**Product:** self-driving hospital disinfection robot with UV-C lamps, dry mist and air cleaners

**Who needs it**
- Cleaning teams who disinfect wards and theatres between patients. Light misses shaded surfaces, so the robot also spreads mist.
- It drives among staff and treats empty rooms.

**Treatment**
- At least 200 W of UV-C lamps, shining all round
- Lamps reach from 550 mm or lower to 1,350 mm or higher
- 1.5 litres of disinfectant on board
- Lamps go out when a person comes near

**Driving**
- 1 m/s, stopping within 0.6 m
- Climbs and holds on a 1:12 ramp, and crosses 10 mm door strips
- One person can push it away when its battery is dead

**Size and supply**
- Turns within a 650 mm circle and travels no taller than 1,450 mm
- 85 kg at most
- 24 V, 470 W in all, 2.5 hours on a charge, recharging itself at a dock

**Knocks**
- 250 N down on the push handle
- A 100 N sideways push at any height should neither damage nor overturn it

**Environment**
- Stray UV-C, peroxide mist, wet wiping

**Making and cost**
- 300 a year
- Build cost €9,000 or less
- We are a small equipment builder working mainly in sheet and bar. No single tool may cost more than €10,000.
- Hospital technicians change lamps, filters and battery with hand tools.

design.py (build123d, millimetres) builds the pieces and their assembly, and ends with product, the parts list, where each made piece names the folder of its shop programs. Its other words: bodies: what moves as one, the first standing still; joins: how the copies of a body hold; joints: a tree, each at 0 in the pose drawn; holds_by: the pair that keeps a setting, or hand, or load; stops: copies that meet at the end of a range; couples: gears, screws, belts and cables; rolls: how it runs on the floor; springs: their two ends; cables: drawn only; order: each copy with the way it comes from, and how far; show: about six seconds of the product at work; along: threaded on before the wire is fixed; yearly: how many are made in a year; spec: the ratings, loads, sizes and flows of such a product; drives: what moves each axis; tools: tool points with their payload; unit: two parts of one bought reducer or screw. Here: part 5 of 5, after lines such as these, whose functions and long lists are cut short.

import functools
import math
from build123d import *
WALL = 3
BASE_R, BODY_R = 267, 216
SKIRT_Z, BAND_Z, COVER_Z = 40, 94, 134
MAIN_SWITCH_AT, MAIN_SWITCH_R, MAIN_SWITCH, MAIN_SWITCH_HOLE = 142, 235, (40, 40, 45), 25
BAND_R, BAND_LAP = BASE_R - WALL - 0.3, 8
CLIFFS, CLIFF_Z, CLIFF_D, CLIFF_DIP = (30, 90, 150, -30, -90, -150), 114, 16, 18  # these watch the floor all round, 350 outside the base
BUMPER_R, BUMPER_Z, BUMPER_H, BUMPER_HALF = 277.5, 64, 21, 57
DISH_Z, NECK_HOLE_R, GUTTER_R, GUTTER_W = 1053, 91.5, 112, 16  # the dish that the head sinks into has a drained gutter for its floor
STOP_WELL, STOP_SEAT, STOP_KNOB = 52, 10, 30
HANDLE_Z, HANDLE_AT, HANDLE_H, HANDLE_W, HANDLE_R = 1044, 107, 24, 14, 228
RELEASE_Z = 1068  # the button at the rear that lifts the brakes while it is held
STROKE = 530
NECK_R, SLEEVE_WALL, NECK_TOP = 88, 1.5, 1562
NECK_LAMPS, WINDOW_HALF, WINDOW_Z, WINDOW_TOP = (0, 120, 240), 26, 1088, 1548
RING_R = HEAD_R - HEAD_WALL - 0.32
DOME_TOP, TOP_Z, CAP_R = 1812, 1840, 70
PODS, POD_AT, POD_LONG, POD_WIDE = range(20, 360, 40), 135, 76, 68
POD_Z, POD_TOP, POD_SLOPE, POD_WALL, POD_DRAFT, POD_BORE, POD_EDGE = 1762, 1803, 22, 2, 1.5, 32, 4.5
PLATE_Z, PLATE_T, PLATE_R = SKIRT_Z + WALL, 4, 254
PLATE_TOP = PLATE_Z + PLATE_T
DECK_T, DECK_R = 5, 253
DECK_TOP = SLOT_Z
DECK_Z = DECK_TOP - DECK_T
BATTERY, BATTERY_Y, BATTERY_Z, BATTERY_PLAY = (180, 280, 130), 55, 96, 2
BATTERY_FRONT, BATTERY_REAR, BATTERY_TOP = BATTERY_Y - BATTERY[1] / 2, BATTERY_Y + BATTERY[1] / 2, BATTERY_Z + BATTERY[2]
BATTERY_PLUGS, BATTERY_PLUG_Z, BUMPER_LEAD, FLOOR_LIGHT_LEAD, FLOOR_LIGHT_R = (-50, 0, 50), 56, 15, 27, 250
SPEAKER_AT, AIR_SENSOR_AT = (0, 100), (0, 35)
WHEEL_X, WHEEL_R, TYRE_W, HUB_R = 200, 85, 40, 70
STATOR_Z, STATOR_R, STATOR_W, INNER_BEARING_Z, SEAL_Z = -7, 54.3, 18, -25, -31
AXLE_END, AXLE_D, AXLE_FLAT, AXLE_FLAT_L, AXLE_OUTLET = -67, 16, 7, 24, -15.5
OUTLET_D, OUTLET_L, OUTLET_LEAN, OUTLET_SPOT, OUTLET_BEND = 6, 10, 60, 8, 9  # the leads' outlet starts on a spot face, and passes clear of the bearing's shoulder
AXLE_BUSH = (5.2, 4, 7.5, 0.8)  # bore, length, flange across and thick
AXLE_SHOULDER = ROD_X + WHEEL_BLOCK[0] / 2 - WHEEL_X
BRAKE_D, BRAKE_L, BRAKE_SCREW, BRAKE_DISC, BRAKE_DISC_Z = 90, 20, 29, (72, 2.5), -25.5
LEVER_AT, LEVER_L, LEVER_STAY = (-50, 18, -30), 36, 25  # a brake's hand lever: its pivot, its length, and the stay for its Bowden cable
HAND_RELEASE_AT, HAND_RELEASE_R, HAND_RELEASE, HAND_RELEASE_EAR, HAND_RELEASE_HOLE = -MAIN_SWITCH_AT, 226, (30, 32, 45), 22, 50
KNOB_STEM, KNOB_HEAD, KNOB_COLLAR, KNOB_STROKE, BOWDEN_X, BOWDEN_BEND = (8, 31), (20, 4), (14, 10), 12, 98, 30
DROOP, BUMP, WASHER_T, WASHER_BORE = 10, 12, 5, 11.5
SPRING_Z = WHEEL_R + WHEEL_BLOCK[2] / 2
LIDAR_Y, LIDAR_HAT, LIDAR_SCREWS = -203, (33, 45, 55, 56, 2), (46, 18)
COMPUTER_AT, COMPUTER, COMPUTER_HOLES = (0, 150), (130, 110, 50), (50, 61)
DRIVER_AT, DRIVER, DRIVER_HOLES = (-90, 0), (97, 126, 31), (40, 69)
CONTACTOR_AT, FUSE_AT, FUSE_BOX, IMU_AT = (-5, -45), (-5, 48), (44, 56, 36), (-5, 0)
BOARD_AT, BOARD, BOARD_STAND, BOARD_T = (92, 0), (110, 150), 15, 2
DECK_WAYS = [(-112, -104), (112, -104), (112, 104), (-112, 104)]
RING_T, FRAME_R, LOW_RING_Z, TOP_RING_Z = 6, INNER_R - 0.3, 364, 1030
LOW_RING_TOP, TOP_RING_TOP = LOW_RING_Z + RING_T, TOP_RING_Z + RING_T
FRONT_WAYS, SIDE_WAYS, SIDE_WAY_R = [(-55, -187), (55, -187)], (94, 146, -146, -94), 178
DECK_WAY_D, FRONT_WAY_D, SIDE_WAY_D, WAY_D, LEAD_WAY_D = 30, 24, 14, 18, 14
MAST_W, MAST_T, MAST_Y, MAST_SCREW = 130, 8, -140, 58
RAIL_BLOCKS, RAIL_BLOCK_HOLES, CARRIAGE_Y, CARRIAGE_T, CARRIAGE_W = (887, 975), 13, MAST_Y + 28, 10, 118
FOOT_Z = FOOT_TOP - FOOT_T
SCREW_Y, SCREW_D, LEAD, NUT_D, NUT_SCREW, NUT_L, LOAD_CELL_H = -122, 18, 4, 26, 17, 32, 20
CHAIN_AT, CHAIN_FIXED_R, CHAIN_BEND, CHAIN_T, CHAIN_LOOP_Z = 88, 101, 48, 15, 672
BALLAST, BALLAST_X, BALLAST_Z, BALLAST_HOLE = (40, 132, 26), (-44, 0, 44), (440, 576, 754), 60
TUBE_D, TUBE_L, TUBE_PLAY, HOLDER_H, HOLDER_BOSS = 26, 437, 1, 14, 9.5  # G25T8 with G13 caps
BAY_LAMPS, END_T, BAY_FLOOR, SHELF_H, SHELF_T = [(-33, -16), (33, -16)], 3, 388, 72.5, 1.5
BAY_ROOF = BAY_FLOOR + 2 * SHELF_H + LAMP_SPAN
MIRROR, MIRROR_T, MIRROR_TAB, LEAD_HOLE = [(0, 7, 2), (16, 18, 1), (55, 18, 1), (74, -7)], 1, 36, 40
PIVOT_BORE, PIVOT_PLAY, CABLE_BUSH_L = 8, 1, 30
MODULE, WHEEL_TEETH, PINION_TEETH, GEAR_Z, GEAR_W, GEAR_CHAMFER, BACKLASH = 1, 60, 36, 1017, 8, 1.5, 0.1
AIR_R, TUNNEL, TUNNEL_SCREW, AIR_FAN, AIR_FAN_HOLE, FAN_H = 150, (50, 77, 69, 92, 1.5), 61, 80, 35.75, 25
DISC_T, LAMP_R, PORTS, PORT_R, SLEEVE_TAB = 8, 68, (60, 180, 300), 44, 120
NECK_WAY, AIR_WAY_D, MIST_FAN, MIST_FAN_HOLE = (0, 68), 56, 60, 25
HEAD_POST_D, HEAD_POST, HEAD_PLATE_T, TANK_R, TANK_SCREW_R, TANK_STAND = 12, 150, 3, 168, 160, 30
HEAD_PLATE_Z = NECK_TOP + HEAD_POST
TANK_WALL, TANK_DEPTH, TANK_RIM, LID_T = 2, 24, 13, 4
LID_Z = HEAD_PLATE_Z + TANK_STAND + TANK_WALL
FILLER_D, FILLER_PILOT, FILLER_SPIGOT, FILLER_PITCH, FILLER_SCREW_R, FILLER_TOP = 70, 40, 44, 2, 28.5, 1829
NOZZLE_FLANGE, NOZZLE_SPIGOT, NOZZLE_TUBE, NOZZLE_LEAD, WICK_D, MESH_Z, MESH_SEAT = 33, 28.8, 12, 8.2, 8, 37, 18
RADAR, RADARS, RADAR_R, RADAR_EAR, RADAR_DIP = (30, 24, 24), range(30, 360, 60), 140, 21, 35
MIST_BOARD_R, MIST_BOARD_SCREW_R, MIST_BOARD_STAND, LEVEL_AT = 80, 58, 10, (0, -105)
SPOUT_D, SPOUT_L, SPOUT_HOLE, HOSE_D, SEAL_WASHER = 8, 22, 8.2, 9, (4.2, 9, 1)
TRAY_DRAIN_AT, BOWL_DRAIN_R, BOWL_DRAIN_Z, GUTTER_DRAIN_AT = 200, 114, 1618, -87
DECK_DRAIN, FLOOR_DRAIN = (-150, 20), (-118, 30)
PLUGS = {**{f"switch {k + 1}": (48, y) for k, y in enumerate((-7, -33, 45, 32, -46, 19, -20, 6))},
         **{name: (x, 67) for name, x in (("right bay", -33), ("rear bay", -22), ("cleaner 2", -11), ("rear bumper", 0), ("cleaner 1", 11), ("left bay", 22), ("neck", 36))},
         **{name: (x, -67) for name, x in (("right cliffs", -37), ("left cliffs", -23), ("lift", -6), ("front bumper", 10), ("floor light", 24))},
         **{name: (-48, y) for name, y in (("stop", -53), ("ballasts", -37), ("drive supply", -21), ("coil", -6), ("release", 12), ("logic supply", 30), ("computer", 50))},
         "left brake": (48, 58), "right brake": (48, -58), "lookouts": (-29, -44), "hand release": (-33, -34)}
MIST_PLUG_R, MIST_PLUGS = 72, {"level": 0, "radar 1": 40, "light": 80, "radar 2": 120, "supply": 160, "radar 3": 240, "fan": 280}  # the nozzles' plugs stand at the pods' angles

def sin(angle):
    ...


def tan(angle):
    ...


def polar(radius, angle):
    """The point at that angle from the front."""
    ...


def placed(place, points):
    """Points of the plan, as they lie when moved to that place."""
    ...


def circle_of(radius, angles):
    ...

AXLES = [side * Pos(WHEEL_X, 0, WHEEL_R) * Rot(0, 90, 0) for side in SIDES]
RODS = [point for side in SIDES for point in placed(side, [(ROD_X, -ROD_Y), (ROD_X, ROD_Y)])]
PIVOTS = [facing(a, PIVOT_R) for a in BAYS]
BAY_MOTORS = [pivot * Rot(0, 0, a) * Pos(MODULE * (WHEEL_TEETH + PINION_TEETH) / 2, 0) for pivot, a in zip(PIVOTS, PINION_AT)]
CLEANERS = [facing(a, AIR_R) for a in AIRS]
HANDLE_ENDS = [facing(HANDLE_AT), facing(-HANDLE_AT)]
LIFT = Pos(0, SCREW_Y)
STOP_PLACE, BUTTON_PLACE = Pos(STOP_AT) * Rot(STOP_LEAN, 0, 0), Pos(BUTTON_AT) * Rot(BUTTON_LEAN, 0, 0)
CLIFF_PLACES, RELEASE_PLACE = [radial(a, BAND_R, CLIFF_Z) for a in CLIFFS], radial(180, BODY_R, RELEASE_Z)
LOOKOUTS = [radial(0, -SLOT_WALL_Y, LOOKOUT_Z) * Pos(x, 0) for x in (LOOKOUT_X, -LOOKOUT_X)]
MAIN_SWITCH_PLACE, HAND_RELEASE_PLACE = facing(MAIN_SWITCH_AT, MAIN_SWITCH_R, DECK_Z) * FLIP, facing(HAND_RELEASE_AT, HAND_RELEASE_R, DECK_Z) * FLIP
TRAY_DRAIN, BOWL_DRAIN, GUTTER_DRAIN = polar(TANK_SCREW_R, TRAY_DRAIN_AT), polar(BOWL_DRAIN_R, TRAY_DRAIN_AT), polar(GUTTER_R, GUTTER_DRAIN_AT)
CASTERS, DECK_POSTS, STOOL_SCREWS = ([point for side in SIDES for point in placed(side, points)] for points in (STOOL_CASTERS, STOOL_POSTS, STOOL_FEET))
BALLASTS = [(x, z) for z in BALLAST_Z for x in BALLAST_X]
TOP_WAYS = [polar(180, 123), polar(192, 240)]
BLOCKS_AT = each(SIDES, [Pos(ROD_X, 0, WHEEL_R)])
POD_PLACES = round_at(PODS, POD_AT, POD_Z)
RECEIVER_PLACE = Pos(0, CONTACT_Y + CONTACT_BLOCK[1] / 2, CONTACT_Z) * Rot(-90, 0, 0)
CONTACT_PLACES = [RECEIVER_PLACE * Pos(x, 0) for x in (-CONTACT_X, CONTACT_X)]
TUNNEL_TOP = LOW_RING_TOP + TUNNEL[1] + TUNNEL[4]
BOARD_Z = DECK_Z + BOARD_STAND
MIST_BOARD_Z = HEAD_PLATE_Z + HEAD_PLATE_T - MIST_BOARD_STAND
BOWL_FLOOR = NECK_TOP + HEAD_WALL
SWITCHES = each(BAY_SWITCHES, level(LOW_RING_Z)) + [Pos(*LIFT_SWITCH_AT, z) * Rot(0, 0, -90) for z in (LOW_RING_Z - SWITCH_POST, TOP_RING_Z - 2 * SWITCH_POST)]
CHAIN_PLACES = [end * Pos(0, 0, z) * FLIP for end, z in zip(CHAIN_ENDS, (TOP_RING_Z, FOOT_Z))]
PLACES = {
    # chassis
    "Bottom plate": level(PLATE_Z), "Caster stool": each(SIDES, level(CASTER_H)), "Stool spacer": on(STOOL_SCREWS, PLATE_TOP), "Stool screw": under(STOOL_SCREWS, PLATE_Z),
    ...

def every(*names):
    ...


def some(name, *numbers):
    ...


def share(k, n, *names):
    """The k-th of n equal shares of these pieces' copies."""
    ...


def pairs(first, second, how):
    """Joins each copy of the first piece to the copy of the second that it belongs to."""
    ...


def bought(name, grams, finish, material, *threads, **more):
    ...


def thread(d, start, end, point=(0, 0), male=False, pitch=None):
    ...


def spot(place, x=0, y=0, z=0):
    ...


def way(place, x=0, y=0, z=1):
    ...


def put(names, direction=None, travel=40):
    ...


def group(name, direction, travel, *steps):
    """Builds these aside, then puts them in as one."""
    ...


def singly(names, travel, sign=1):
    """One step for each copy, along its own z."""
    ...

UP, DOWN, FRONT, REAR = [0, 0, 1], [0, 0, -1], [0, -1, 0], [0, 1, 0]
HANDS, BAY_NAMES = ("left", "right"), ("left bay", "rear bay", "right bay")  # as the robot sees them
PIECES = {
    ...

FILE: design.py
    "Release button": bought("push switch 19 mm, momentary, two make contacts, 24 V 2 A", 22, "stainless steel", "stainless steel 304", thread(19, 0, -14, male=True, pitch=1)),
    **{f"{name} button nut": bought("panel nut M19x1", 4, "nickel", "brass C360", thread(19, 0, 3, pitch=1)) for name in ("Power", "Release")},
    "Axle bush": bought(f"nylon flanged bush {AXLE_BUSH[0]} x {OUTLET_D} x {AXLE_BUSH[1]}", 0.05, "white plastic", "PA6"),
    "Cable bush": bought(f"nylon sleeve bush 7.2 x {PIVOT_BORE} x {CABLE_BUSH_L}", 0.3, "white plastic", "PA6"),
    **{f"{name} grommet": bought(f"open cable grommet {hole - 2} x {hole} x {plate}", 1, "black rubber", "rubber EPDM") for name, hole, plate in (
        ("Deck", DECK_WAY_D, DECK_T), ("Front", FRONT_WAY_D, RING_T), ("Cable", SIDE_WAY_D, RING_T), ("Top", WAY_D, RING_T), ("Lead", LEAD_WAY_D, MIRROR_T), ("Neck", WAY_D, DISC_T),
        ("Hose", SIDE_WAY_D, DECK_T), ("Floor", SIDE_WAY_D, PLATE_T))},
    "Grommet": bought("silicone grommet 11.2 x 16 x 4", 1, "white rubber", "silicone"), "Wick": bought("polyester wick 8 x 77", 1, "white felt", "felt"),
    "Cap seal": bought("silicone washer 32 x 42 x 7", 5, "white rubber", "silicone"), "Button seal": bought("silicone washer 19 x 25 x 1", 0.2, "white rubber", "silicone"),
    "Wick collar": bought("push-on collar 7.4 x 10.5 x 5", 0.2, "white plastic", "PP"),
    "Mesh disc": bought("piezo mesh atomiser 16 mm in a silicone ring 18.4 x 2.5, 108 kHz, 2 W", 1, "dark grey rubber", "silicone"),
    "Nozzle plug": bought("sealed in-line plug and socket, 2 poles, 1 A, with a clip for 14.5 mm tube", 1, "white plastic", "PA6")}
PIECES["Handle screw"]["finish"] = PIECES["Panel screw"]["finish"] = "blackened steel"
PIECES["Cap"]["threads"] = [thread(FILLER_SPIGOT, 5, FILLER_TOP - DOME_TOP + 1, pitch=FILLER_PITCH)]
PIECES["Filler"]["threads"] = [thread(FILLER_SPIGOT, FILLER_TOP - LID_Z - LID_T, FILLER_TOP - LID_Z - LID_T - 13, male=True, pitch=FILLER_PITCH)]

CARRIER_PIECES = ("Carrier plate", "Tie rod", "Tie screw", "Reflector", "Lead grommet", "Lamp shelf", "Shelf nut", "Shelf screw", "Bay holder", "Bay holder screw", "Bay tube", "Door", "Door block", "Door screw",
                  "Lower pivot", "Cable bush", "Upper pivot", "Pivot screw", "Stop pin", "Stop pin nut", "Carrier gear", "Gear screw")
BODIES = {
    "frame": ["Bottom plate-1"],
    **{f"{hand} carrier": share(k, 2, "Wheel carrier", "Guide bush", "Axle", "Axle bush", "Axle screw", "Stator", "Encoder head", "Wheel bearing inner", "Wave washer", "Brake", "Brake screw") for k, hand in enumerate(HANDS)},
    **{f"{hand} lever": share(k, 2, "Brake lever") for k, hand in enumerate(HANDS)}, "knob": every("Release knob"),
    **{f"{hand} wheel": share(k, 2, "Hub", "Hub plate", "Hub screw", "Rotor", "Tyre", "Lip seal", "Encoder ring", "Wheel bearing outer", "Brake disc") for k, hand in enumerate(HANDS)},
    **{f"caster {k + 1} {part}": some(f"Caster {part}", k + 1) for k in range(len(CASTERS)) for part in ("fork", "wheel")},
    "lift screw": every("Lead screw", "Thrust bearing inner", "Lock nut", "Coupling", "Lift motor shaft") + some("Pivot bearing inner", 7),
    "neck": every("Carriage", "Rail block", "Carriage screw", "Gusset", "Gusset screw", "Neck foot", "Foot screw", "Lead nut", "Nut screw", "Load cell", "Load cell screw",
                  *list(PLACES)[list(PLACES).index("Neck spacer"):])
    + share(1, 2, "Chain end", "Chain screw"),
    **{f"{bay} lamps": share(k, 3, *CARRIER_PIECES) + some("Pivot bearing inner", k + 1, k + 4) for k, bay in enumerate(BAY_NAMES)},
    **{f"{bay} rotor": share(k, 3, "Pinion", "Pinion screw", "Bay motor shaft") for k, bay in enumerate(BAY_NAMES)}}

FRONT_TABS, REAR_TABS = every("Seam tab")[:6] + every("Corner key"), every("Seam tab")[6:]
JOINS = [
    *pairs("Axle bush", "Axle", "press"), *pairs("Guide bush", "Wheel carrier", "press"), *pairs("Guide tube", "Guide rod", "glue"), *pairs("Droop washer", "Bottom plate", "glue"), *pairs("Bump washer", "Guide tube", "glue"),
    *pairs("Stator", "Axle", "press"), *pairs("Encoder head", "Stator", "glue"), *pairs("Rotor", "Hub", "glue"), *pairs("Tyre", "Hub", "glue"),
    *pairs(some("Wheel bearing outer", 1, 3), "Hub plate", "press"), *pairs(some("Wheel bearing outer", 2, 4), "Hub", "press"), *pairs("Lip seal", "Hub plate", "press"), *pairs("Encoder ring", "Hub plate", "glue"),
    *pairs("Floor light", "Skirt", "glue"), *pairs("Dark band", "Skirt", "glue"), *pairs("Bumper", "Skirt", "glue"),
    *pairs(every("Cliff sensor")[:-2], "Dark band", "glue"), *pairs(every("Cliff sensor")[-2:], "Slot wall", "glue"), *pairs("Rear band", "Service cover", "glue"), *pairs("Dock receiver", "Contact block", "press"),
    *pairs(some("Battery pad", 1, 2, 3), "Battery strap", "glue"), *pairs(some("Battery pad", 4, 5), "Battery stop", "glue"),
    *pairs(some("Dowel", 1, 2, 5, 6), "Mast", "press"), *pairs(some("Dowel", 3, 4), "Thrust housing", "press"), *pairs("Handle pin", "Handle", "press"),
    *pairs("Board standoff", "Deck", "press"), *pairs("Shoulder standoff", "Top ring", "press"), *pairs("Mist board standoff", "Head plate", "press"), *pairs("Tank standoff", "Head plate", "press"),
    *pairs("Thrust bearing outer", "Thrust housing", "press"), *pairs("Thrust bearing inner", "Lead screw", "press"), *pairs("Pivot bearing outer", "Bearing housing", "press"),
    *pairs("Pivot bearing inner", every("Lower pivot", "Upper pivot", "Lead screw"), "glue"),  # a retaining compound that lets go for service
    *pairs(every("Lead screw", "Lift motor shaft"), "Coupling", "clamp"),
    *pairs(some("Shell foot", 1, 2) + some("Shell hook", 1, 2, 3, 4), "Front shell", "glue"), *pairs(some("Shell foot", 3, 4, 5, 6) + some("Shell hook", 5, 6), "Rear shell", "glue"),
    *pairs(FRONT_TABS, "Front shell", "glue"), *pairs(REAR_TABS, "Rear shell", "glue"), *pairs("Camera bezel", "Grey panel", "glue"),
    *pairs("Door block", "Door", "glue"), *pairs("Shelf nut", "Lamp shelf", "press"), *pairs("Cable bush", "Lower pivot", "press"), *pairs("Stop cup", "Shoulder", "glue"), *pairs("Wiper", "Shoulder", "glue"),
    *pairs("Bay tube", some("Bay holder", 1, 2, 5, 6, 9, 10), "snap"), *pairs("Neck tube", some("Neck holder", 1, 2, 3), "snap"),  # the holders' rotors lock the pins with a click
    *pairs(some("Filter seal", 1, 3), "Lower ring", "glue"), *pairs(some("Filter seal", 2, 4), "Air tunnel", "glue"), *pairs("Hatch", "Drawer", "glue"), *pairs("Drawer magnet", "Drawer", "glue"), *pairs("Drawer magnet", "Air tunnel", "magnet"),
    *pairs(every("Tank", "Filler"), "Tank lid", "weld"),  # hot plate
    *pairs("Level sensor", "Head plate", "glue"), *pairs("Nozzle pod", "Dome", "glue"), *pairs("Cap seal", "Cap", "press"),
    *pairs("Grommet", "Tank lid", "snap"), *pairs("Nozzle", "Grommet", "press"), *pairs("Mesh disc", "Nozzle", "press"), *pairs("Nozzle plug", "Nozzle", "clamp"),
    *pairs("Wick collar", "Wick", "press"), *pairs("Disc retainer", "Nozzle", "weld"),  # hot ring
    *pairs("Light ring", "Bowl", "glue"), *pairs("Head light", "Light ring", "glue")]


def hub_motor(k):
    """Builds a drive wheel on its carrier, and lowers it over its rods."""
    out, inward, mine = way(AXLES[k]), way(AXLES[k], z=-1), lambda *names: share(k, 2, *names)
    bearing = lambda n: some("Wheel bearing inner", 2 * k + n) + some("Wheel bearing outer", 2 * k + n)
    return group(f"{HANDS[k]} drive", UP, 200,
                 put(mine("Hub")), put(bearing(2), inward), put(mine("Rotor"), inward),
                 *group(f"{HANDS[k]} stator", inward, 50, put(mine("Axle")), *singly(mine("Axle bush"), 15), put(mine("Stator"), out), put(mine("Encoder head"), inward, 60), put(mine("Wave washer"), out, 15)),
                 *group(f"{HANDS[k]} end plate", inward, 60, put(mine("Hub plate")), put(bearing(1), out, 20), put(mine("Lip seal"), inward, 10), put(mine("Encoder ring"), out, 10)),
                 put(mine("Hub screw"), inward, 20), put(mine("Tyre"), out, 50), put(mine("Brake", "Brake disc", "Brake lever"), inward, 50),
                 *group(f"{HANDS[k]} block", inward, 40, put(mine("Wheel carrier")), put(mine("Guide bush"), UP, 55)), put(mine("Axle screw"), UP, 20), put(mine("Brake screw"), inward, 40))


def stool(k):
    mine = lambda *names: share(k, 2, *names)
    return group(f"stool {k + 1}", UP, 80, put(mine("Caster stool")), put(mine("Deck post"), UP, 10), put(mine("Post screw"), DOWN, 20),
                 *[put(share(3 * k + n, len(CASTERS), "Caster plate", "Caster fork", "Caster wheel"), DOWN) for n in range(3)], put(mine("Caster screw"), DOWN, 70))


def housing(k, direction):
    inward = [-v for v in direction]
    return group(f"housing {k}", direction, 10, put(some("Bearing housing", k)), put(some("Pivot bearing inner", k) + some("Pivot bearing outer", k), inward, 12))

def lamp_carrier(k):
    steps = [put(share(2 * k, 6, "Carrier plate"))]
    for end, inward, out in ((2 * k, UP, DOWN), (2 * k + 1, DOWN, UP)):
        mine = lambda *names: share(end, 6, *names)
        steps += [put(share(k, 3, "Lower pivot" if out is DOWN else "Upper pivot"), out, 10), put(mine("Pivot screw"), inward, 10),
                  *group(f"shelf {end + 1}", way(PIVOTS[k], 0, -1, 0), 60, put(mine("Lamp shelf")), put(mine("Shelf nut"), inward, 5), put(mine("Bay holder"), inward, 10), put(mine("Bay holder screw"), out, 10)),
                  put(mine("Shelf screw"), out, 10)]
        if out is DOWN:
            steps[3:3] = [put(share(k, 3, "Cable bush"), DOWN, 35), put(share(k, 3, "Stop pin"), UP, 35), put(share(k, 3, "Stop pin nut"), DOWN, 30)]
            steps += [put(share(k, 3, "Tie rod"), UP, 10), put(mine("Tie screw"), DOWN, 15), put(share(k, 3, "Reflector"), UP, 80), put(share(k, 3, "Lead grommet"), way(PIVOTS[k], 0, 1, 0), 5),
                      put(share(end + 1, 6, "Carrier plate"), UP, 10), put(share(end + 1, 6, "Tie screw"), UP, 15)]
    return group(f"{BAY_NAMES[k]} carrier", UP, 700, *steps,
                 *group(f"door {k + 1}", way(PIVOTS[k], 0, 1, 0), 40, put(share(k, 3, "Door")), put(share(k, 3, "Door block"), way(PIVOTS[k], 0, -1, 0), 20)),
                 *singly(share(k, 3, "Door screw"), 20), put(share(k, 3, "Carrier gear"), UP), *singly(share(k, 3, "Gear screw"), 10))


def air_cleaner(k):
    mine = lambda name: share(k, 2, name)
    return group(f"air cleaner {k + 1}", UP, 20, put(mine("Air tunnel")), put(mine("Air fan"), UP, 10), put(mine("Plasma cell"), UP, 10), put(mine("Air fan screw"), DOWN, 40),
                 put(some("Filter seal", 2 * k + 2), DOWN, 80))


def drawer(k):
    mine, out = lambda name: share(k, 2, name), way(CLEANERS[k], 0, -1, 0)
    return group(f"drawer {k + 1}", out, 120, put(mine("Drawer")), put(mine("Drawer magnet"), way(CLEANERS[k], 0, 1, 0), 5), put(mine("Hatch"), out, 10), put(mine("Filter"), UP, 70))


def shell(name, direction, blocks, studs, *more):
    """A shell comes in level, and drops its studs into the lower ring."""
    inward = lambda copy: way(PLACES[copy.rpartition("-")[0]][int(copy.rpartition("-")[2]) - 1], 0, 1, 0)
    return [{"group": name.lower(), "steps": [put(name), *[put([copy], inward(copy), 20) for copy in blocks], put(studs, DOWN, 15), *more]},
            {"put": ["@" + name.lower()], "path": [[0, 0, 6], [250 * v for v in direction]]}]


def nozzle(k):
    """Its plug takes the lead that is drawn up through the pod; then it is pushed home."""
    mine = lambda name: share(k, len(PODS), name)
    return group(f"nozzle {k + 1}", UP, 100, put(mine("Nozzle")), put(mine("Nozzle ring"), DOWN, 60), put(mine("Nozzle plug"), DOWN, 50), put(mine("Wick spring"), UP, 35),
                 *group(f"wick {k + 1}", UP, 85, put(mine("Wick")), put(mine("Wick collar"), UP, 12)), put(mine("Mesh disc"), UP, 5), put(mine("Disc retainer"), UP, 5))


def tube_in(copy, place):
    """A tube goes in by the holders' slots and is turned a quarter; on the neck it is first lowered behind the shoulder."""
    out = lambda travel: [travel * v for v in way(place, 0, -1, 0)]
    return {"put": [copy], "turn": {"at": spot(place), "axis": UP, "angle": 90}, "path": [out(40), [0, 0, 12], out(140)] if "Neck" in copy else [out(70)]}


ORDER = [
    put("Bottom plate"), put(every("Stool spacer", "Floor grommet"), UP, 10), *stool(0), *stool(1), put("Stool screw", DOWN, 40),
    put(every("Speaker", "Air sensor"), UP), put("Floor unit screw", UP, 10), put("Guide rod", UP), put(share(0, 2, "Rod washer"), DOWN, 5), put("Chassis screw", DOWN, 20), put("Droop washer", UP, 200),
    *hub_motor(0), *hub_motor(1), put("Bump washer", UP, 120), put("Guide tube", UP, 120), put("Wheel spring", UP, 130),
    put("Battery rail", UP, 200), *group("strap", UP, 200, put("Battery strap"), *singly(some("Battery pad", 1, 2, 3), 45)), put(every("Battery rail screw") + some("Strap screw", 1, 2), UP, 10),
    {"group": "skirt", "steps": [put("Skirt"), put("Floor light", DOWN, 10), put("Dark band", UP, 20), put(some("Bumper", 1), FRONT), put(some("Bumper", 2), REAR)]},
    *[{"put": [name], "path": [[0, 0, -3], [0, 3, 0], [0, 0, -travel]]} for name, travel in (("@skirt", 110), ("Apron-1", 50))],  # round the trailing caster wheels
    put("Skirt washer", DOWN, 15), put("Skirt screw", DOWN, 15), *singly(every("Cliff sensor")[:-2], 25),
    *group("deck", UP, 200, put("Deck"), put(every("Deck grommet", "Hose grommet"), UP, 10), put("Board standoff", DOWN, 20), put("Ring post", UP), put("Ring post screw", DOWN, 20),
           put(every("Cover block", "Main switch"), DOWN, 10), put("Cover block screw", UP, 15), put("Main switch screw", DOWN, 10),
           put(every("Hand release", "Release knob"), DOWN, 10), put("Hand release screw", DOWN, 10),
           *group("lead screw", UP, 40, put("Lead screw"), put("Lead nut", UP, 90), put("Load cell", UP, 60), put("Nut screw", DOWN, 20),
                  put("Thrust housing", DOWN, 60), put(share(1, 2, "Thrust bearing inner", "Thrust bearing outer"), DOWN, 55),
                  put(share(0, 2, "Thrust bearing inner", "Thrust bearing outer"), DOWN, 45), put("Lock nut", DOWN, 40), put(some("Dowel", 3, 4), DOWN, 10)), put("Thrust screw", UP, 30),
           *group("lift motor", DOWN, 30, put("Motor bracket"), put(every("Lift motor", "Lift motor shaft"), DOWN), put("Lift motor screw", UP, 10), put("Coupling", UP, 20)),
           put(some("Hanger screw", 3, 4), DOWN, 10), put("Buffer post", UP, 10), put(some("Buffer", 1, 2), UP, 10),
           put(every("Computer", "Wheel driver", "Contactor", "Fuse box", "Inertial unit"), UP, 60), put(every("Deck unit screw")[:-2], UP, 10),
           {"group": "mast", "steps": [put("Mast"), put(some("Dowel", 1, 2), DOWN, 10), put(some("Dowel", 5, 6), REAR, 10), put("Rail", REAR, 20), put("Rail screw", REAR, 25), put(some("Rail block", 1, 3), UP, 180), put(some("Rail block", 2, 4), UP, 90)]},
           {"put": ["@mast"], "path": [[0, 0, 6], [0, -60, 0]]},
           put(some("Mast screw", 1, 2), DOWN, 20),
           *group("carriage", REAR, 40, put("Carriage"), put("Gusset", REAR, 10), put("Gusset screw", FRONT, 25)), put("Carriage screw", REAR, 20),
           put("Slot wall", FRONT, 150), put(every("Deck unit screw")[-2:], UP, 10), put(every("Cliff sensor")[-2:], FRONT, 25),
           *group("lidar", DOWN, 45, put("Lidar bracket"), put("Lidar", UP, 50), put("Lidar screw", DOWN, 10)), put(some("Hanger screw", 1, 2), DOWN, 10)),
    put(share(1, 2, "Rod washer"), UP, 5), put("Deck screw", UP, 20), {"put": some("Strap screw", 3, 4), "path": [[0, 0, 140], [0, 360, 0]]}, put("Control board", UP, 10), put("Board screw", UP, 10),
    *group("lower ring", UP, 700, put("Lower ring"), put(every("Front grommet", "Cable grommet")[:-1], UP, 10), *housing(1, DOWN), *housing(2, DOWN), *housing(3, DOWN), put("Lower housing screw", DOWN, 15),
           put(some("Switch post", 1), DOWN, 10), put(every("End switch")[:-1], DOWN, 10), put(every("Switch screw")[:-1], DOWN, 15), put("Frame post", UP), put("Frame foot screw", DOWN, 20),
           put("Air duct", DOWN, 10), put("Duct screw", DOWN, 10)),
    put("Body screw", UP, 20), put(some("Filter seal", 1, 3), UP, 10), *air_cleaner(0), *air_cleaner(1), put("Tunnel screw", UP, 10),
    *group("neck foot", UP, 40, put("Neck foot"), put(some("Chain end", 2), DOWN, 10), put(share(1, 2, "Chain screw"), DOWN, 10)), put(every("Foot screw", "Load cell screw"), UP, 25),
    put("Neck spacer", UP, 40), *group("lower disc", UP, 20, put(some("Neck disc", 1)), put(some("Neck grommet", 1), UP, 10), put(share(0, 2, "Neck holder"), UP, 10), put(share(0, 2, "Neck holder screw"), DOWN, 15)),
    put("Spine", UP), {"put": every("Spine screw"), "path": [[0, 0, -120], [0, 300, 0]]},
    put("Ballast", FRONT, 30), put(every("Ballast screw")[:-2], FRONT, 10),
    *group("camera", FRONT, 30, put("Camera bracket"), put("Depth camera", FRONT, 10), put("Camera screw", REAR, 10)), put(every("Ballast screw")[-2:], FRONT, 10),
    put("Bay liner", UP, 700), *lamp_carrier(0), *lamp_carrier(1), *lamp_carrier(2),
    *group("top ring", UP, 580, put("Top ring"), put(every("Top grommet") + every("Cable grommet")[-1:], UP, 10), put("Shoulder standoff", DOWN, 25), put(some("Switch post", 2), DOWN, 10), put(some("Switch post", 3), DOWN, 10),
           *[put(share(k, 3, "Bay motor", "Bay motor shaft"), UP, 30) for k in range(3)], put("Bay motor screw", DOWN, 12), put("Pinion", DOWN, 20), *singly("Pinion screw", 10),
           put(some("Buffer", 3, 4) + some("Chain end", 1) + every("End switch")[-1:], DOWN, 10), put(share(0, 2, "Chain screw") + every("Switch screw")[-1:], DOWN, 15),
           put("Handle block", UP, 10), put("Handle block screw", UP, 30)),
    put(every("Frame top screw") + some("Mast screw", 3, 4), UP, 20), *[step for k in range(4, 8) for step in housing(k, UP)], put("Upper housing screw", UP, 15),
    put("Sleeve", UP, 560), put("Spine stud", UP, 20),
    *group("upper disc", UP, 40, put(some("Neck disc", 2)), put(some("Neck grommet", 2), UP, 10), put(share(1, 2, "Neck holder"), DOWN, 10), put(share(1, 2, "Neck holder screw"), UP, 15)),
    *singly("Sleeve screw", 10),
    *shell("Front shell", FRONT, some("Shell foot", 1, 2) + some("Shell hook", 1, 2, 3, 4) + FRONT_TABS, some("Shell stud", 1, 2),
           *group("panel", FRONT, 60, put("Grey panel"), put("Camera bezel", FRONT, 10), *singly("Button seal", 10), *singly("Power button", 40), *singly("Power button nut", 35)),
           *singly(some("Panel screw", 3, 4), 15), *singly("Panel nut", 8)),
    *shell("Rear shell", REAR, some("Shell foot", 3, 4, 5, 6) + some("Shell hook", 5, 6) + REAR_TABS, some("Shell stud", 3, 4, 5, 6), *singly("Release button", 40), *singly("Release button nut", 35)),
    put("Hook screw", UP, 30), *singly(some("Panel screw", 1, 2), 15),
    *[put([copy], way(at, 0, -1, 0), 10) for copy, at in zip(every("Handle pad"), HANDLE_ENDS)], *singly("Handle sleeve", 20), put("Handle", REAR, 200),
    *singly("Handle pin", 35), *singly("Handle screw", 50),
    *group("shoulder", UP, 600, put("Shoulder"), put(every("Wiper", "Gutter spout"), UP, 60), put("Gutter spout nut", DOWN, 25)), put("Shoulder washer", UP, 10), put("Shoulder screw", UP, 15),
    *group("stop button", way(STOP_PLACE), 60, put("Stop cup"), *singly("Stop button", 60), *singly("Stop button nut", 35)),
    put("Bowl", UP, 20), put("Head post", UP, 20), put("Mist fan", UP, 160), put("Mist filter", UP, 160), put("Mist fan screw", UP, 40),
    *group("head plate", UP, 40, put("Head plate"), put("Tank standoff", DOWN, 35), put("Mist board standoff", UP, 15), put("Level sensor", UP, 10), put("Mist board", DOWN, 10), put("Mist board screw", DOWN, 10),
           put("Radar", DOWN, 10), put("Radar screw", DOWN, 10)), put("Head screw", UP, 15),
    *group("tank", UP, 40, put("Tank lid"), put("Tank", DOWN, 15), put("Filler", UP, 10), put(every("Grommet", "Tray spout"), UP, 25), put("Tray spout nut", DOWN, 30)),
    put("Tank washer", UP, 10), put("Tank screw", UP, 20), put("Filler gasket", UP, 25),
    *group("light ring", UP, 50, put("Light ring"), put("Head light", UP, 30)), *group("dome", UP, 90, put("Dome"), put("Nozzle pod", DOWN, 60)), put("Dome screw", UP, 15),
    *[step for k in range(len(PODS)) for step in nozzle(k)], *group("cap", UP, 25, put("Cap"), put("Cap seal", DOWN, 25)), *drawer(0), *drawer(1),
    *[tube_in(copy, place) for name in ("Bay tube", "Neck tube") for copy, place in zip(every(name), PLACES[name])],
    put("Battery", REAR, 360), *group("battery stop", REAR, 70, put("Battery stop"), put(some("Battery pad", 4, 5), FRONT, 10)), put("Battery stop screw", UP, 10),
    {"group": "contacts", "steps": [put("Contact block"), put(every("Charging contact", "Dock receiver"), REAR, 35), put("Contact washer", FRONT, 12), put("Contact nut", FRONT, 12)]},
    {"put": ["@contacts"], "path": [[0, 0, 50], [0, 60, 0]]}, put("Contact screw", UP, 92),
    put("Base cover", FRONT, 280), *group("service cover", REAR, 280, put("Service cover"), put("Rear band", FRONT, 20)), *singly("Cover screw", 15)]


# ---------------------------------------------------------------- cables

def cable(d, colour, *route, bend=0):
    """A cable past these corners, bent at three diameters or more. A body's name in the route holds the corners after it."""
    body, corners = "frame", []
    for item in route:
        if isinstance(item, str):
            body = item
        else:
            corners.append((body, Vector(*item)))
    ways = [(b - a).normalized() for (_, a), (_, b) in zip(corners, corners[1:])]
    points = [(*corners[0], ways[0])]
    for (body, at), before, after in zip(corners[1:], ways, ways[1:]):
        lead = max(bend, 3.1 * d) * tan(before.get_angle(after) / 2)
        points += [(body, at - before * lead, before), (body, at + after * lead, after)]
    points.append((*corners[-1], ways[-1]))
    return {"d": d, "finish": f"{colour} rubber", "through": [[body, [round(v, 2) for v in at], [round(v, 3) for v in heading]] for body, at, heading in points]}


def leads(d, colours, *route, bend=0):
    """Single wires, side by side along one way."""
    spread = 0.52 * d / sin(180 / len(colours))
    line = [(body, Vector(at), Vector(heading)) for body, at, heading in cable(d, "", *route, bend=bend or 3.1 * (d + 2 * spread))["through"]]
    side, wires = Plane(line[0][1], z_dir=line[0][2]).x_dir * spread, [{"d": d, "finish": f"{colour} rubber", "through": []} for colour in colours]
    for (_, _, before), (body, at, heading) in zip(line[:1] + line, line):
        if before.cross(heading).length > 0.002:
            side = side.rotate(Axis((0, 0, 0), before.cross(heading)), before.get_angle(heading))
        for k, wire in enumerate(wires):
            wire["through"].append([body, [round(v, 2) for v in at + side.rotate(Axis((0, 0, 0), heading), 360 * k / len(wires))], [round(v, 3) for v in heading]])
    return wires


def rise(point, *heights, dx=0, dy=0):
    """Corners straight above each other."""
    return [(point[0] + dx, point[1] + dy, z) for z in heights]


def from_board(plug, height):
    return rise(placed(Pos(BOARD_AT), [PLUGS[plug]])[0], BOARD_Z + BOARD_T, height)


def from_mist_board(angle, height):
    return rise(polar(MIST_PLUG_R, angle), MIST_BOARD_Z - BOARD_T, height)


def around(angle, radius, z):
    return (*polar(radius, angle), z)


def ballast(k, dx, dz, out):
    """A terminal on the k-th ballast's face, and a corner that far in front of it."""
    return [spot(PLACES["Ballast"][k], dx, dz, BALLAST[2] + more) for more in (0, out)]


def bowden(k):
    """From the hand release to a brake's lever: the sheath, and the wire in it. The left one goes round the battery's front."""
    lever, level, x = PLACES["Brake lever"][k], 8 * k - 4, BOWDEN_X
    behind = lambda z: spot(PLACES["Release knob"][0], 0, level, -z)
    corner = behind(HAND_RELEASE_R - x / sin(MAIN_SWITCH_AT))
    run = [(-x, 70, corner[2])] if k else [(-x, -159, 216), (x, -159, 216), (x, -70, 195)]
    sheath = cable(5, "black", behind(HAND_RELEASE[1] / 2), corner, *run, f"{HANDS[k]} carrier",
                   spot(lever, x - WHEEL_X - LEVER_AT[2], 0, LEVER_L), spot(lever, -LEVER_STAY, 0, LEVER_L), bend=BOWDEN_BEND)
    inside = sheath["through"]
    return [sheath, {"d": 1.5, "finish": "steel", "through": [["knob", behind(KNOB_COLLAR[1]), inside[0][2]], *inside, [f"{HANDS[k]} lever", spot(lever, -4, 0, LEVER_L), inside[-1][2]]]}]


def drain_hoses():
    """Silicone hose 6 x 9, pushed onto the spouts' barbs; each falls all the way."""
    return [cable(HOSE_D, "white", "neck", *rise(TRAY_DRAIN, LID_Z + LID_T - SPOUT_L, 1690), *rise(BOWL_DRAIN, 1660, BOWL_DRAIN_Z)),
            cable(HOSE_D, "white", *rise(GUTTER_DRAIN, DISH_Z - SPOUT_L, 335), *rise(DECK_DRAIN, 275, 210), *rise(FLOOR_DRAIN, 150, SKIRT_Z - 15))]


def base_cables():
    front_right, front_left, rear_left, rear_right = DECK_WAYS
    minus, gauge, plus = [(x, BATTERY_REAR + 8, BATTERY_Z + BATTERY_PLUG_Z) for x in BATTERY_PLUGS]
    behind, low = BATTERY_REAR + 33, BATTERY_Z - 11  # where leads pass behind and under the battery
    fuse, contactor, computer, driver = (DECK_TOP + high for high in (FUSE_BOX[2], 52, COMPUTER[2], DRIVER[2]))
    computer_side = lambda x, z, out: [(x, COMPUTER_AT[1] - COMPUTER[1] / 2 - more, z) for more in (0, out)]
    computer_top = lambda x, y, z: rise((x, y), computer, z)
    main_switch = lambda x: rise(spot(MAIN_SWITCH_PLACE, x, 8), DECK_Z - MAIN_SWITCH[2], plus[2])
    to_fuse = lambda side, hole: [*rise(hole, plus[2], 310, dx=-side * 6, dy=5), *rise(FUSE_AT, 310, fuse, dx=side * 15, dy=21)]
    across = lambda plug, z: [*from_board(plug, z), (30, -82, z), (-85, -82, z)]
    cables = [
        cable(6, "red", plus, (plus[0], behind, plus[2]), (102, behind, plus[2]), *main_switch(-9)[::-1]), cable(6, "red", *main_switch(9), (158, 136, plus[2]), *to_fuse(1, rear_left)),
        cable(6, "black", minus, (minus[0], behind, minus[2]), (-102, behind, minus[2]), *to_fuse(-1, rear_right)),
        *[cable(4, colour, spot(contact, z=-30), spot(contact, z=-47), (side * 104, BATTERY_REAR + 10, 125), *rise(hole, 135, 317, dx=side * 2, dy=9), *rise(FUSE_AT, 317, fuse, dx=side * 5, dy=23))
          for side, colour, hole, contact in zip((-1, 1), ("black", "red"), (rear_right, rear_left), CONTACT_PLACES)],
        cable(3, "grey", gauge, (0, behind - 12, gauge[2]), (-40, behind - 12, 175), (-100, behind - 12, 175), *rise(rear_right, 175, 305, dx=-3, dy=2), *computer_top(-58.5, 134, 305)[::-1]),
        cable(3, "grey", *[spot(RECEIVER_PLACE, 0, y, z) for y, z in ((0, -20), (0, -38), (-26, -38))], (-108, behind - 14, 140), *rise(rear_right, 145, 300, dx=1, dy=-1), *computer_top(-58.5, 144, 300)[::-1]),
        *[cable(6, "red", *rise(FUSE_AT, fuse, 314, dx=dx, dy=-22), *rise(CONTACTOR_AT, 314, contactor, dx=dx, dy=15)) for dx in (-5, 5)],
        *[cable(5, colour, *rise(FUSE_AT, fuse, 292, dx=-16, dy=dy), *rise(DRIVER_AT, 292, driver, dx=31.5, dy=dy + 30)) for colour, dy in (("red", -21), ("black", -13))],
        cable(5, "black", *rise(FUSE_AT, fuse, 310, dx=16, dy=-18), *from_board("drive supply", 310)[::-1]),
        cable(3, "grey", *rise(CONTACTOR_AT, contactor, 302, dx=17, dy=4), *from_board("coil", 302)[::-1]),
        cable(4, "black", *rise(FUSE_AT, fuse, 292, dx=16, dy=-6), *from_board("logic supply", 292)[::-1]),
        cable(4, "black", (FUSE_AT[0], FUSE_AT[1] + FUSE_BOX[1] / 2, 256), computer_side(FUSE_AT[0], 256, 0)[0]),
        cable(3, "grey", *computer_side(44, 275, 28), (44, 50, 265), from_board("computer", 0)[0]),
        cable(3, "grey", *computer_side(-55, 282, 12), *rise(DRIVER_AT, 282, driver, dx=31.5, dy=52)),
        cable(3, "grey", *computer_side(-36, 250, 95), (IMU_AT[0] - 15, 0, 248)),
        cable(4, "grey", *computer_top(-58.5, 104, 328), *rise(front_right, 328, 205, dx=6, dy=-5), (-15, -159, 205), (-15, LIDAR_Y + 30, 205)),
        cable(3, "grey", *computer_top(-58.5, 114, 322), *rise(rear_right, 322, low, dx=4, dy=-7), (-104, 150, low), (-45, 150, low), *rise(AIR_SENSOR_AT, low, PLATE_TOP + 21)),
        *leads(1.4, ("red", "black"), *computer_top(-58.5, 124, 302), *rise(rear_right, 302, low, dx=-8, dy=4), (-100, 142, low), (-30, 142, low), *rise(SPEAKER_AT, low, PLATE_TOP + 26)),
        cable(3, "grey", *from_board("lookouts", 280), (98, -110, 280), spot(LOOKOUTS[0], 40, 0, -12), spot(LOOKOUTS[0], CLIFF_D / 2, 0, -12)),
        cable(3, "grey", spot(LOOKOUTS[0], -CLIFF_D / 2, 0, -12), spot(LOOKOUTS[1], CLIFF_D / 2, 0, -12)),
        cable(3, "yellow", *rise(spot(HAND_RELEASE_PLACE, 0, 10), DECK_Z - HAND_RELEASE[2], 165), (-116, 160, 165), *rise(rear_right, 165, 296, dx=-5, dy=-6), (-60, 60, 334), *from_board("hand release", 334)[::-1]),
        cable(5, "black", *from_board("lift", 275), *rise(front_left, 275, 160, dx=-6), (42, SCREW_Y, 130), (42, SCREW_Y, 70), (18, SCREW_Y, 70)),
        *leads(1.3, ("red", "black", "green"), *from_board("floor light", 268), *rise(front_left, 268, low, dx=9, dy=-3), *rise(polar(FLOOR_LIGHT_R, FLOOR_LIGHT_LEAD), low, SKIRT_Z))]
    for a, route in ((BUMPER_LEAD, [*from_board("front bumper", 276), *rise(front_left, 276, low, dx=8, dy=5)]), (BUMPER_LEAD + 180, [*from_board("rear bumper", 276), *rise(rear_left, 276, low, dx=8, dy=-4), (100, 150, low)])):
        z = BUMPER_Z + BUMPER_H / 2
        cables.append(cable(3, "grey", *route, around(a, 180, low), around(a, 230, low), around(a, 246, z), around(a, BASE_R - 0.5, z)))
    for k, (hand, axle, side) in enumerate(zip(HANDS, AXLES, (1, -1))):
        terminal, inboard = spot(axle, (AXLE_OUTLET - STATOR_Z - 1) * tan(OUTLET_LEAN), 0, STATOR_Z + 1), side * (WHEEL_X + AXLE_END - 16)
        up = [*rise(rear_left, 200, 300, dy=-8), (DRIVER_AT[0], 88, 300), *[(DRIVER_AT[0], y, 255) for y in (88, 63)]] if side > 0 else [*rise(front_right, 200, 255, dy=6), (-112, -63, 255)]
        brake = [*rise(rear_left, 185, 276, dx=2, dy=-2), *from_board("left brake", 276)[::-1]] if side > 0 else [*rise(front_right, 185, 266, dx=-6, dy=2), *across("right brake", 266)[::-1]]
        feed = [*from_board("left cliffs", 284), *rise(front_left, 284, CLIFF_Z, dy=-9)] if side > 0 else [*across("right cliffs", 272), *rise(front_right, 272, CLIFF_Z, dx=-3, dy=-7)]
        cliffs, angles = CLIFF_PLACES[3 * k:3 * k + 3], CLIFFS[3 * k:3 * k + 3]
        cables += [*leads(2, ("yellow", "green", "blue", "grey"), f"{hand} carrier", terminal, spot(axle, z=AXLE_OUTLET), (inboard, 0, WHEEL_R), (inboard, 0, 125), "frame", (side * 122, side * 60, 130), (side * 118, side * 96, 160), *up, bend=OUTLET_BEND),
                   cable(1.2, "grey", f"{hand} carrier", spot(PLACES["Encoder head"][k], 20, 8, -1), spot(axle, -15.5, 9, STATOR_Z - 1.5), spot(axle, -16, 5, STATOR_Z)),
                   cable(3, "black", f"{hand} carrier", *[spot(axle, -BRAKE_D / 2 - up, 0, AXLE_SHOULDER + 6) for up in (0, 22)], (side * 126, 0, 160), "frame", (side * 126, side * 60, 150), *brake),
                   cable(3, "grey", *feed, spot(cliffs[0], z=-45), spot(cliffs[0], z=-20)),
                   *[cable(3, "grey", spot(first, side * CLIFF_D / 2, 0, -14), *[around(a + side * step, BAND_R - 13, CLIFF_Z) for step in range(10, 60, 10)], spot(second, -side * CLIFF_D / 2, 0, -14))
                     for a, first, second in zip(angles, cliffs, cliffs[1:])]]
    return cables


def body_cables():
    right, left = FRONT_WAYS
    side_way = dict(zip(SIDE_WAYS, circle_of(SIDE_WAY_R, SIDE_WAYS)))
    cables = [
        cable(4, "red", *rise(FUSE_AT, DECK_TOP + FUSE_BOX[2], 305, dx=-16, dy=-4), (-98, -100, 305), (-98, -165, 305), *rise(right, 315, 396, dx=6, dy=-4), ballast(0, -5, -30, 0)[0]),
        cable(4, "black", *rise(FUSE_AT, DECK_TOP + FUSE_BOX[2], 300, dx=-16, dy=5), (-103, -100, 300), (-103, -170, 300), *rise(right, 312, 408, dx=1, dy=-8), ballast(0, -10, -18, 0)[0]),
        cable(3, "grey", *from_board("ballasts", 292), (68, -100, 292), (68, -170, 300), *rise(left, 315, 400, dx=-5, dy=-5), ballast(2, 6, -30, 0)[0]),
        cable(3, "grey", *rise((-49.5, 104), DECK_TOP + COMPUTER[2], 341), (-69, -60, 341), (-69, -165, 341), *rise(right, 345, 720, dx=-7, dy=-4), (-25, -190, 720), (0, -189, 700), spot(PLACES["Depth camera"][0], 0, 35)),
        cable(3, "grey", *rise((-40.5, 104), DECK_TOP + COMPUTER[2], 347), (-72, -60, 347), (-72, -165, 347), *rise(right, 350, 885, dx=-4, dy=-8), (0, -190, 885), spot(BUTTON_PLACE, z=-52), spot(BUTTON_PLACE, z=-30)),
        cable(4, "yellow", *from_board("stop", 300), (74, -100, 300), (72, -165, 310), *rise(left, 325, 960, dx=6, dy=-5), (25, -162, 975), spot(STOP_PLACE, z=-STOP_SEAT - 50), spot(STOP_PLACE, z=-STOP_SEAT - 32)),
        cable(3, "black", *from_board("release", 314), *rise(side_way[94], 314, 930, dy=3), *rise(TOP_WAYS[0], 980, RELEASE_Z, dy=-4), (60, 165, RELEASE_Z), spot(RELEASE_PLACE, z=-50), spot(RELEASE_PLACE, z=-30)),
        cable(6, "black", *from_board("neck", 290), *rise(side_way[146], 290, 600, dx=-2.5), *rise(polar(140, 130), 660, 1019), spot(CHAIN_PLACES[0], -45, 4, 11), spot(CHAIN_PLACES[0], -11, 4, 11))]
    chain = (0, 1, 2, 5, 4, 3, 6, 7, 8)
    for a, b in zip(chain, chain[1:]):
        dx, dz = (0, 12) if abs(a - b) == 1 else (-4 if a == 2 else 4, -46)
        cables += leads(2, ("red", "black", "grey"), *ballast(a, dx, 46, 14), *ballast(b, dx, dz, 14)[::-1])
    for k, (at, plug, a, hole) in enumerate(zip(BAY_MOTORS, ("left bay", "rear bay", "right bay"), (94, -146, -94), (TOP_WAYS[0], TOP_WAYS[1], TOP_WAYS[1]))):
        cables.append(cable(3, "black", *from_board(plug, 321 + 4 * k), *[(-70, 105, 325)] * (k == 1), *rise(side_way[a], 321 + 4 * k, 940, dx=2), *rise(hole, 990, TOP_RING_TOP + 16, dy=(0, 3, -3)[k]), spot(at, 112, 0, TOP_RING_TOP + 16), spot(at, 95, 0, TOP_RING_TOP + 16)))
    for k, (at, a) in enumerate(zip(CLEANERS, (94, -94))):
        z, side = TUNNEL_TOP + FAN_H / 2, 1 if k else -1
        cables += [cable(3, "black", *from_board(f"cleaner {k + 1}", 318 + 4 * k), *rise(side_way[a], 318 + 4 * k, z, dx=-2), spot(at, side * AIR_FAN / 2, -9, z)),
                   cable(3, "black", *[spot(at, side * (AIR_FAN / 2 + out), 20, up) for out, up in ((0, z), (12, z), (12, z + 30), (0, z + 30))])]
    for k, at in enumerate(SWITCHES[:-1]):
        end = spot(at, 0, -9, -8)
        low = 304 + 3 * (k % 2) if k < 6 else end[2] - 18
        detour = {1: [(110, -90, low)], 2: [(0, 130, low)], 3: [(60, 120, low)], 4: [(0, -20, low), (-110, -60, low)], 5: [(-100, 10, low)]}.get(k, [])
        cables.append(cable(2.5, "grey", *from_board(f"switch {k + 1}", low), *detour, *rise(end, low, end[2])))
    return cables + [cable(2.5, "grey", *from_board("switch 8", 343), (100, -165, 343), *rise(left, 346, 850, dx=8, dy=2), (80, -150, 900), spot(SWITCHES[-1], 0, -7, -30), spot(SWITCHES[-1], 0, -7, -8))]


def lamp_cables():
    """Four cores from each ballast to its tube's lower holder, two of them on to the upper one."""
    cables = []
    for k, (bay, pivot) in enumerate(zip(BAY_NAMES, PIVOTS)):
        for n, (x, y) in enumerate(BAY_LAMPS):
            side, lead, source = math.copysign(1, x), y + HOLDER_BOSS, ((2, 5), (1, 4), (0, 3))[k][n]
            hole, dx, dy = ((1, 3, 5), (1, -8, 3), (0, -4, 4))[k]
            down = rise(FRONT_WAYS[hole], BALLASTS[source][1] - 40, 328 - 4 * n, dx=dx + 4 * n, dy=dy - 4 * (k == 1))
            past = [(70, -160, 328 - 4 * n), (70, 90, 328 - 4 * n)] if k == 1 else [((1 - k) * 100, -180, 328 - 4 * n)]
            bottom, top = BAY_FLOOR + SHELF_H - 3, BAY_ROOF - SHELF_H + 3
            cables += [cable(3.4, "white", ballast(source, (12, 12, -12)[k], -28, 0)[0], *down, *past, spot(pivot, side * 1.8, 0, 328 - 4 * n), f"{bay} lamps",
                             *[spot(pivot, *point) for point in ((side * 1.8, 0, BAY_FLOOR + 12), (x, lead, bottom - 20), (x, lead, bottom))]),
                       cable(2.4, "white", f"{bay} lamps", *[spot(pivot, *point) for point in (
                           (x + side, lead, bottom), (x + side, lead, BAY_FLOOR + LEAD_HOLE), (side * MIRROR_TAB, 24, BAY_FLOOR + LEAD_HOLE),
                           (side * MIRROR_TAB, 24, BAY_ROOF - LEAD_HOLE), (x, lead, BAY_ROOF - LEAD_HOLE), (x, lead, top))])]
    for k, a in enumerate(NECK_LAMPS):
        boss, way_up = polar(LAMP_R - HOLDER_BOSS, a), placed(Pos(NECK_WAY), [polar(5, 110 + 70 * k)])[0]
        out = spot(CHAIN_PLACES[1], 4 * k - 4, 2)
        round_spacer = {0: [around(20, 72, 1060), around(90, 78, 1060), around(145, 74, 1060)], 1: [], 2: []}[k]
        round_fan = {0: [around(145, 72, 1600), around(90, 76, 1600), around(25, 72, 1600)], 1: [], 2: []}[k]
        cables += [cable(3.4, "white", *ballast(6 + k, 12, -15 - 5 * k, 20), *rise(FRONT_WAYS[1], 700, 316 - 4 * k, dx=4 * k - 3, dy=-1), (105, -160, 316 - 4 * k), (130, 60, 316 - 4 * k),
                         *rise(polar(SIDE_WAY_R, SIDE_WAYS[1]), 316 - 4 * k, 600, dx=(2.2, 4, 2.2)[k], dy=3.3 * k - 3.3), *rise(polar(140, 112 + 3 * k), 680, 1013 + 4 * k),
                         *[spot(CHAIN_PLACES[0], x, -4, 17 - 4 * k) for x in (-40, -11)]),
                   cable(3.4, "white", "neck", *rise(out, FOOT_Z, 1040), *rise(boss, 1055, WINDOW_Z - 3)),
                   cable(2.4, "white", "neck", *rise(boss, WINDOW_Z - 3, 1060), *round_spacer, *rise(way_up, 1060, 1600), *round_fan, *rise(boss, 1600, NECK_TOP - 1))]
    fixed, moving = (spot(at, z=20) for at in CHAIN_PLACES)
    return cables + [cable(CHAIN_T, "black", fixed, *rise(fixed, CHAIN_LOOP_Z), *rise(moving, CHAIN_LOOP_Z), "neck", moving)]


def head_cables():
    under_board, over_rim, socket = MIST_BOARD_Z - 24, LID_Z + TANK_RIM + 2, spot(CHAIN_PLACES[1], 11, 0, 12)
    # Supply and fan leads lie in loops, so that they are plugged with the head plate held 200 above the bowl
    loop = lambda radius, start, end, z: [around(a, radius, z + 5 * n) for n, a in enumerate(range(start, end, 60))]
    radar = lambda k, x: rise(spot(PLACES["Radar"][k], x, 8), HEAD_PLATE_Z - RADAR[2], 1672)
    cables = [
        cable(5, "black", "neck", *rise(spot(CHAIN_PLACES[1], 0, -4), FOOT_Z, 1040), (28, 38, 1046), *rise(NECK_WAY, 1052, 1620, dy=-2), *loop(90, 220, 480, 1630), *from_mist_board(MIST_PLUGS["supply"], 1655)[::-1]),
        cable(2.4, "black", "neck", (-MIST_FAN / 2, 0, BOWL_FLOOR + 12), *rise((-42, 0), BOWL_FLOOR + 12, 1620), *loop(66, 275, 600, 1630), *from_mist_board(MIST_PLUGS["fan"], 1665)[::-1]),
        cable(3, "grey", "neck", (socket[0], SCREW_Y + 14, socket[2]), socket),
        cable(2.4, "grey", "neck", *from_mist_board(MIST_PLUGS["level"], under_board), *rise(LEVEL_AT, under_board, HEAD_PLATE_Z + HEAD_PLATE_T)),
        *[cable(2.4, "grey", "neck", *from_mist_board(MIST_PLUGS[f"radar {k + 1}"], 1672), *radar(2 * k, -8)[::-1]) for k in range(3)],
        *[cable(2.4, "grey", "neck", *radar(2 * k, 8), *radar(2 * k - 1, -8)[::-1]) for k in range(3)],
        *leads(1.1, ("red", "black", "green"), "neck", *from_mist_board(MIST_PLUGS["light"], under_board), *[around(MIST_PLUGS["light"], r, z) for r, z in ((150, 1690), (176, 1702), (176, 1737), (RING_R - WALL - 2, 1737))])]
    for a, pod in zip(PODS, POD_PLACES):
        # A loop on the tank's lid lets the nozzle be pulled out of its pod and unplugged
        slack = [*[(x, y, over_rim - POD_Z) for x, y in ((0, -36), (30, -10), (30, 30), (14, 30), (14, -10), (0, -10))], (0, -10, 8)]
        cables += leads(0.5, ("red", "black"), "neck", *from_mist_board(a, under_board), around(a, 150, 1692), around(a, 181, 1710), around(a, 181, over_rim), *[spot(pod, *point) for point in slack])
        cables += leads(0.5, ("red", "black"), "neck", *[spot(pod, 0, -NOZZLE_LEAD, z) for z in (MESH_Z, 22)])
    return cables

# Supply rails
#   24 V pack: LiFePO4 25.6 V 50 Ah, 50 A, through the main switch to the fuse box (red and black, 6 mm2); the charging contacts feed it through a 10 A fuse and a diode that leaves them dead (1.5 mm2).
#   24 V logic, 5 A fuse, on with the main switch: computer (1 A), control board (1.6 A). The power button starts the computer.
#   24 V drives, 40 A fuse, the 50 A contactor, and back to the fuse box: wheel driver (2 x 15 A peak, 30 A fuse, 4 mm2), ballasts (11 A, 15 A fuse, 2.5 mm2, looped on in 1.5 mm2),
#     control board's drive side (8 A peak, 10 A fuse, 1.5 mm2).
#   Thin branches have fuses of their own on the boards: neck 2 A, each air cleaner and the brakes 1.5 A, end switches, floor light and head light 0.5 A.
#   5 V, 1 A, from a converter (42 V at most) on each board: controllers, RS-485, cliff sensors, lift encoder, level sensor. USB 5 V from the computer: camera, inertial unit, air sensor, dock receiver.
# Stop: the coils of contactor and brakes run from the control board through one break contact of the stop button, so the button cuts wheels, lift, bays, lamps, mist and plasma,
#   and drops the brakes; the other contact is read. Suppressor diodes let both coils fall in about 30 ms. The brakes give 94 N, which the tyres hold on a damp floor:
#   The hand release lifts both brakes without power; its break contact lies in the same loop, so that nothing drives while it is latched.
# Each load and sensor, its driver or input, and its cable
#   hub motors with Hall sensors and encoders: wheel driver (CAN from the computer), three phase wires (1 mm2) and a sensor cable each through the hollow axle
#   two brakes (0.46 A): a MOSFET on the control board, a twin cable each; while the release button is held it feeds them past the stop, so that the robot can be pushed
#   lift motor and its encoder: DRV8871 and two inputs on the control board, one 5 mm cable; the screw locks itself. The board allows 2.8 A to raise and 0.85 A to lower
#   load cell: an analogue input, through the chain. If the sinking neck gets 25 N lighter, or the rising one 25 N heavier, something is caught, and the lift runs back
#   three bay motors (1 A): a DRV8871 each, 3 mm twin cables up the side ways; the worms lock themselves
#   eight end switches: inputs of the control board, a cable each; eight cliff sensors: RS-485, three on a cable at each side and the two far ones on a third
#   two bumpers: an analogue input each, 3.2 V when free; pressed (0 V) or with a broken lead (5 V), contactor and brakes drop. It backs at 0.1 m/s only, and then stops within their give
#   two fans, each with its plasma cell (0.85 A): MOSFETs on the control board; the floor light (0.3 A): its 24 V and a data line
#   nine ballasts: 24 V and two enable lines, looped from one to the next; four cores to each tube, through the lower pivots or the energy chain
#   six radars, two on a cable, which look out and down through the bowl with fields that overlap from the floor to the head's height:
#     the enable lines return through their contacts in series, so a person, a dead radar or a broken lead puts out every tube
#   mist board (1.5 A and RS-485, through the chain): a DRV8871 and coil for each of the nine discs, a MOSFET for the mist fan, a data line for the head light, an input for the level sensor
#   lidar, depth camera, inertial unit, air sensor, loudspeaker, dock receiver, the battery's gauge (charge and current): the computer's ports
CABLES = base_cables() + body_cables() + lamp_cables() + head_cables() + bowden(0) + bowden(1) + drain_hoses()

product = {
    "name": "Hospital disinfection robot with UV-C lamps, dry mist and air cleaners",
    "yearly": 300,
    "pieces": PIECES,
    "bodies": BODIES,
    "joins": JOINS,
    "joints": [
        *[{"name": f"{hand} suspension", "type": "slide", "on": "frame", "moves": f"{hand} carrier", "at": spot(at), "axis": UP, "range": [-DROOP, BUMP]} for hand, at in zip(HANDS, BLOCKS_AT)],
        *[{"name": f"{hand} drive", "type": "hinge", "on": f"{hand} carrier", "moves": f"{hand} wheel", "at": spot(at), "axis": [1, 0, 0]} for hand, at in zip(HANDS, AXLES)],
        *[{"name": f"caster {k + 1} swivel", "type": "hinge", "on": "frame", "moves": f"caster {k + 1} fork", "at": [*at, 60], "axis": UP} for k, at in enumerate(CASTERS)],
        *[{"name": f"caster {k + 1} roll", "type": "hinge", "on": f"caster {k + 1} fork", "moves": f"caster {k + 1} wheel", "at": spot(at), "axis": [1, 0, 0]} for k, at in enumerate(PLACES["Caster wheel"])],
        {"name": "hand release", "type": "slide", "on": "frame", "moves": "knob", "at": spot(PLACES["Release knob"][0]), "axis": way(PLACES["Release knob"][0]),
         "range": [0, KNOB_STROKE], "holds_by": every("Hand release", "Release knob")},
        *[{"name": f"{hand} brake lever", "type": "hinge", "on": f"{hand} carrier", "moves": f"{hand} lever", "at": spot(at), "axis": way(at, 0, -1, 0)} for hand, at in zip(HANDS, PLACES["Brake lever"])],
        {"name": "lift", "type": "slide", "on": "frame", "moves": "neck", "at": [0, MAST_Y + 10, RAIL_BLOCKS[0]], "axis": UP, "range": [-STROKE, 0]},
        {"name": "lead screw", "type": "hinge", "on": "frame", "moves": "lift screw", "at": spot(LIFT, z=DECK_TOP), "axis": UP},
        *[{"name": bay, "type": "hinge", "on": "frame", "moves": f"{bay} lamps", "at": spot(at, z=LOW_RING_Z), "axis": UP, "range": [0, 180]} for bay, at in zip(BAY_NAMES, PIVOTS)],
        *[{"name": f"{bay} pinion", "type": "hinge", "on": "frame", "moves": f"{bay} rotor", "at": spot(at, z=TOP_RING_TOP), "axis": UP} for bay, at in zip(BAY_NAMES, BAY_MOTORS)]],
    "stops": [
        *[{"joint": f"{hand} suspension", "at": at, "between": [f"Wheel carrier-{k + 1}", f"{name}-{2 * k + 1}"]} for k, hand in enumerate(HANDS) for at, name in ((-DROOP, "Droop washer"), (BUMP, "Bump washer"))],
        *[{"joint": "hand release", "at": at, "between": every("Release knob", "Hand release")} for at in (0, KNOB_STROKE)],
        {"joint": "lift", "at": 0, "between": ["Neck foot-1", "Buffer-3"]}, {"joint": "lift", "at": -STROKE, "between": ["Carriage-1", "Buffer-1"]},
        *[{"joint": bay, "at": at, "between": [f"Stop pin-{k + 1}", "Lower ring-1"]} for k, bay in enumerate(BAY_NAMES) for at in (0, 180)]],
    "couples": [
        *[{"follows": f"{hand} brake lever", "drive": "hand release", "ratio": math.degrees(1 / LEVER_L), "cable": True} for k, hand in enumerate(HANDS)],
        {"follows": "lead screw", "drive": "lift", "ratio": -360 / LEAD, "between": ["Lead screw-1", "Lead nut-1"], "unit": True},
        *[{"follows": f"{bay} pinion", "drive": bay, "ratio": -WHEEL_TEETH / PINION_TEETH, "between": [f"Pinion-{k + 1}", f"Carrier gear-{k + 1}"]} for k, bay in enumerate(BAY_NAMES)]],
    "springs": [{"copy": f"Wheel spring-{k + 1}", "from": ["frame", [*at, DECK_Z]], "to": [f"{HANDS[k // 2]} carrier", [*at, SPRING_Z]]} for k, at in enumerate(RODS)],
    "rolls": {"along": FRONT, "wheels": [[f"{hand} drive", f"Tyre-{k + 1}"] for k, hand in enumerate(HANDS)] + [[f"caster {k + 1} roll", f"Caster wheel-{k + 1}"] for k in range(len(CASTERS))]},
    "drives": [
        *[{"joint": f"{hand} drive", "by": share(k, 2, "Stator", "Rotor"), "rated": 5, "peak": 10, "speed": 675, "brake": True} for k, hand in enumerate(HANDS)],
        {"joint": "lift", "by": every("Lift motor", "Lift motor shaft"), "rated": 300, "peak": 500, "speed": 30},
        *[{"joint": bay, "by": share(k, 3, "Bay motor", "Bay motor shaft"), "rated": 2, "peak": 3, "speed": 45} for k, bay in enumerate(BAY_NAMES)]],
    "tools": [{"on": "Tank-1", "at": [0, 0, LID_Z], "payload_kg": 1.5}],
    "cables": CABLES,
    "order": ORDER,
    "show": [{"light": True, "seconds": 0.8}, {"light": False, "move": {"lift": -STROKE, **{bay: 180 for bay in BAY_NAMES}}, "seconds": 1.6}, {"move": {"roll": 600}, "seconds": 1.4},
             {"move": {"lift": 0, **{bay: 0 for bay in BAY_NAMES}}, "seconds": 1.6}, {"light": True, "seconds": 0.8}],
    # Front to back: the 555 mm base, and 13 mm more for the handle
    "spec": {"size": [None, 2 * BUMPER_R + 13, TOP_Z], "grams": 70000, "volts": 24, "watts": 470, "run_hours": 2.5,
             "loads": [{"on": "Handle-1", "newtons": 250, "way": DOWN, "at": [0, BUMPER_R + 6, HANDLE_Z]}]}}
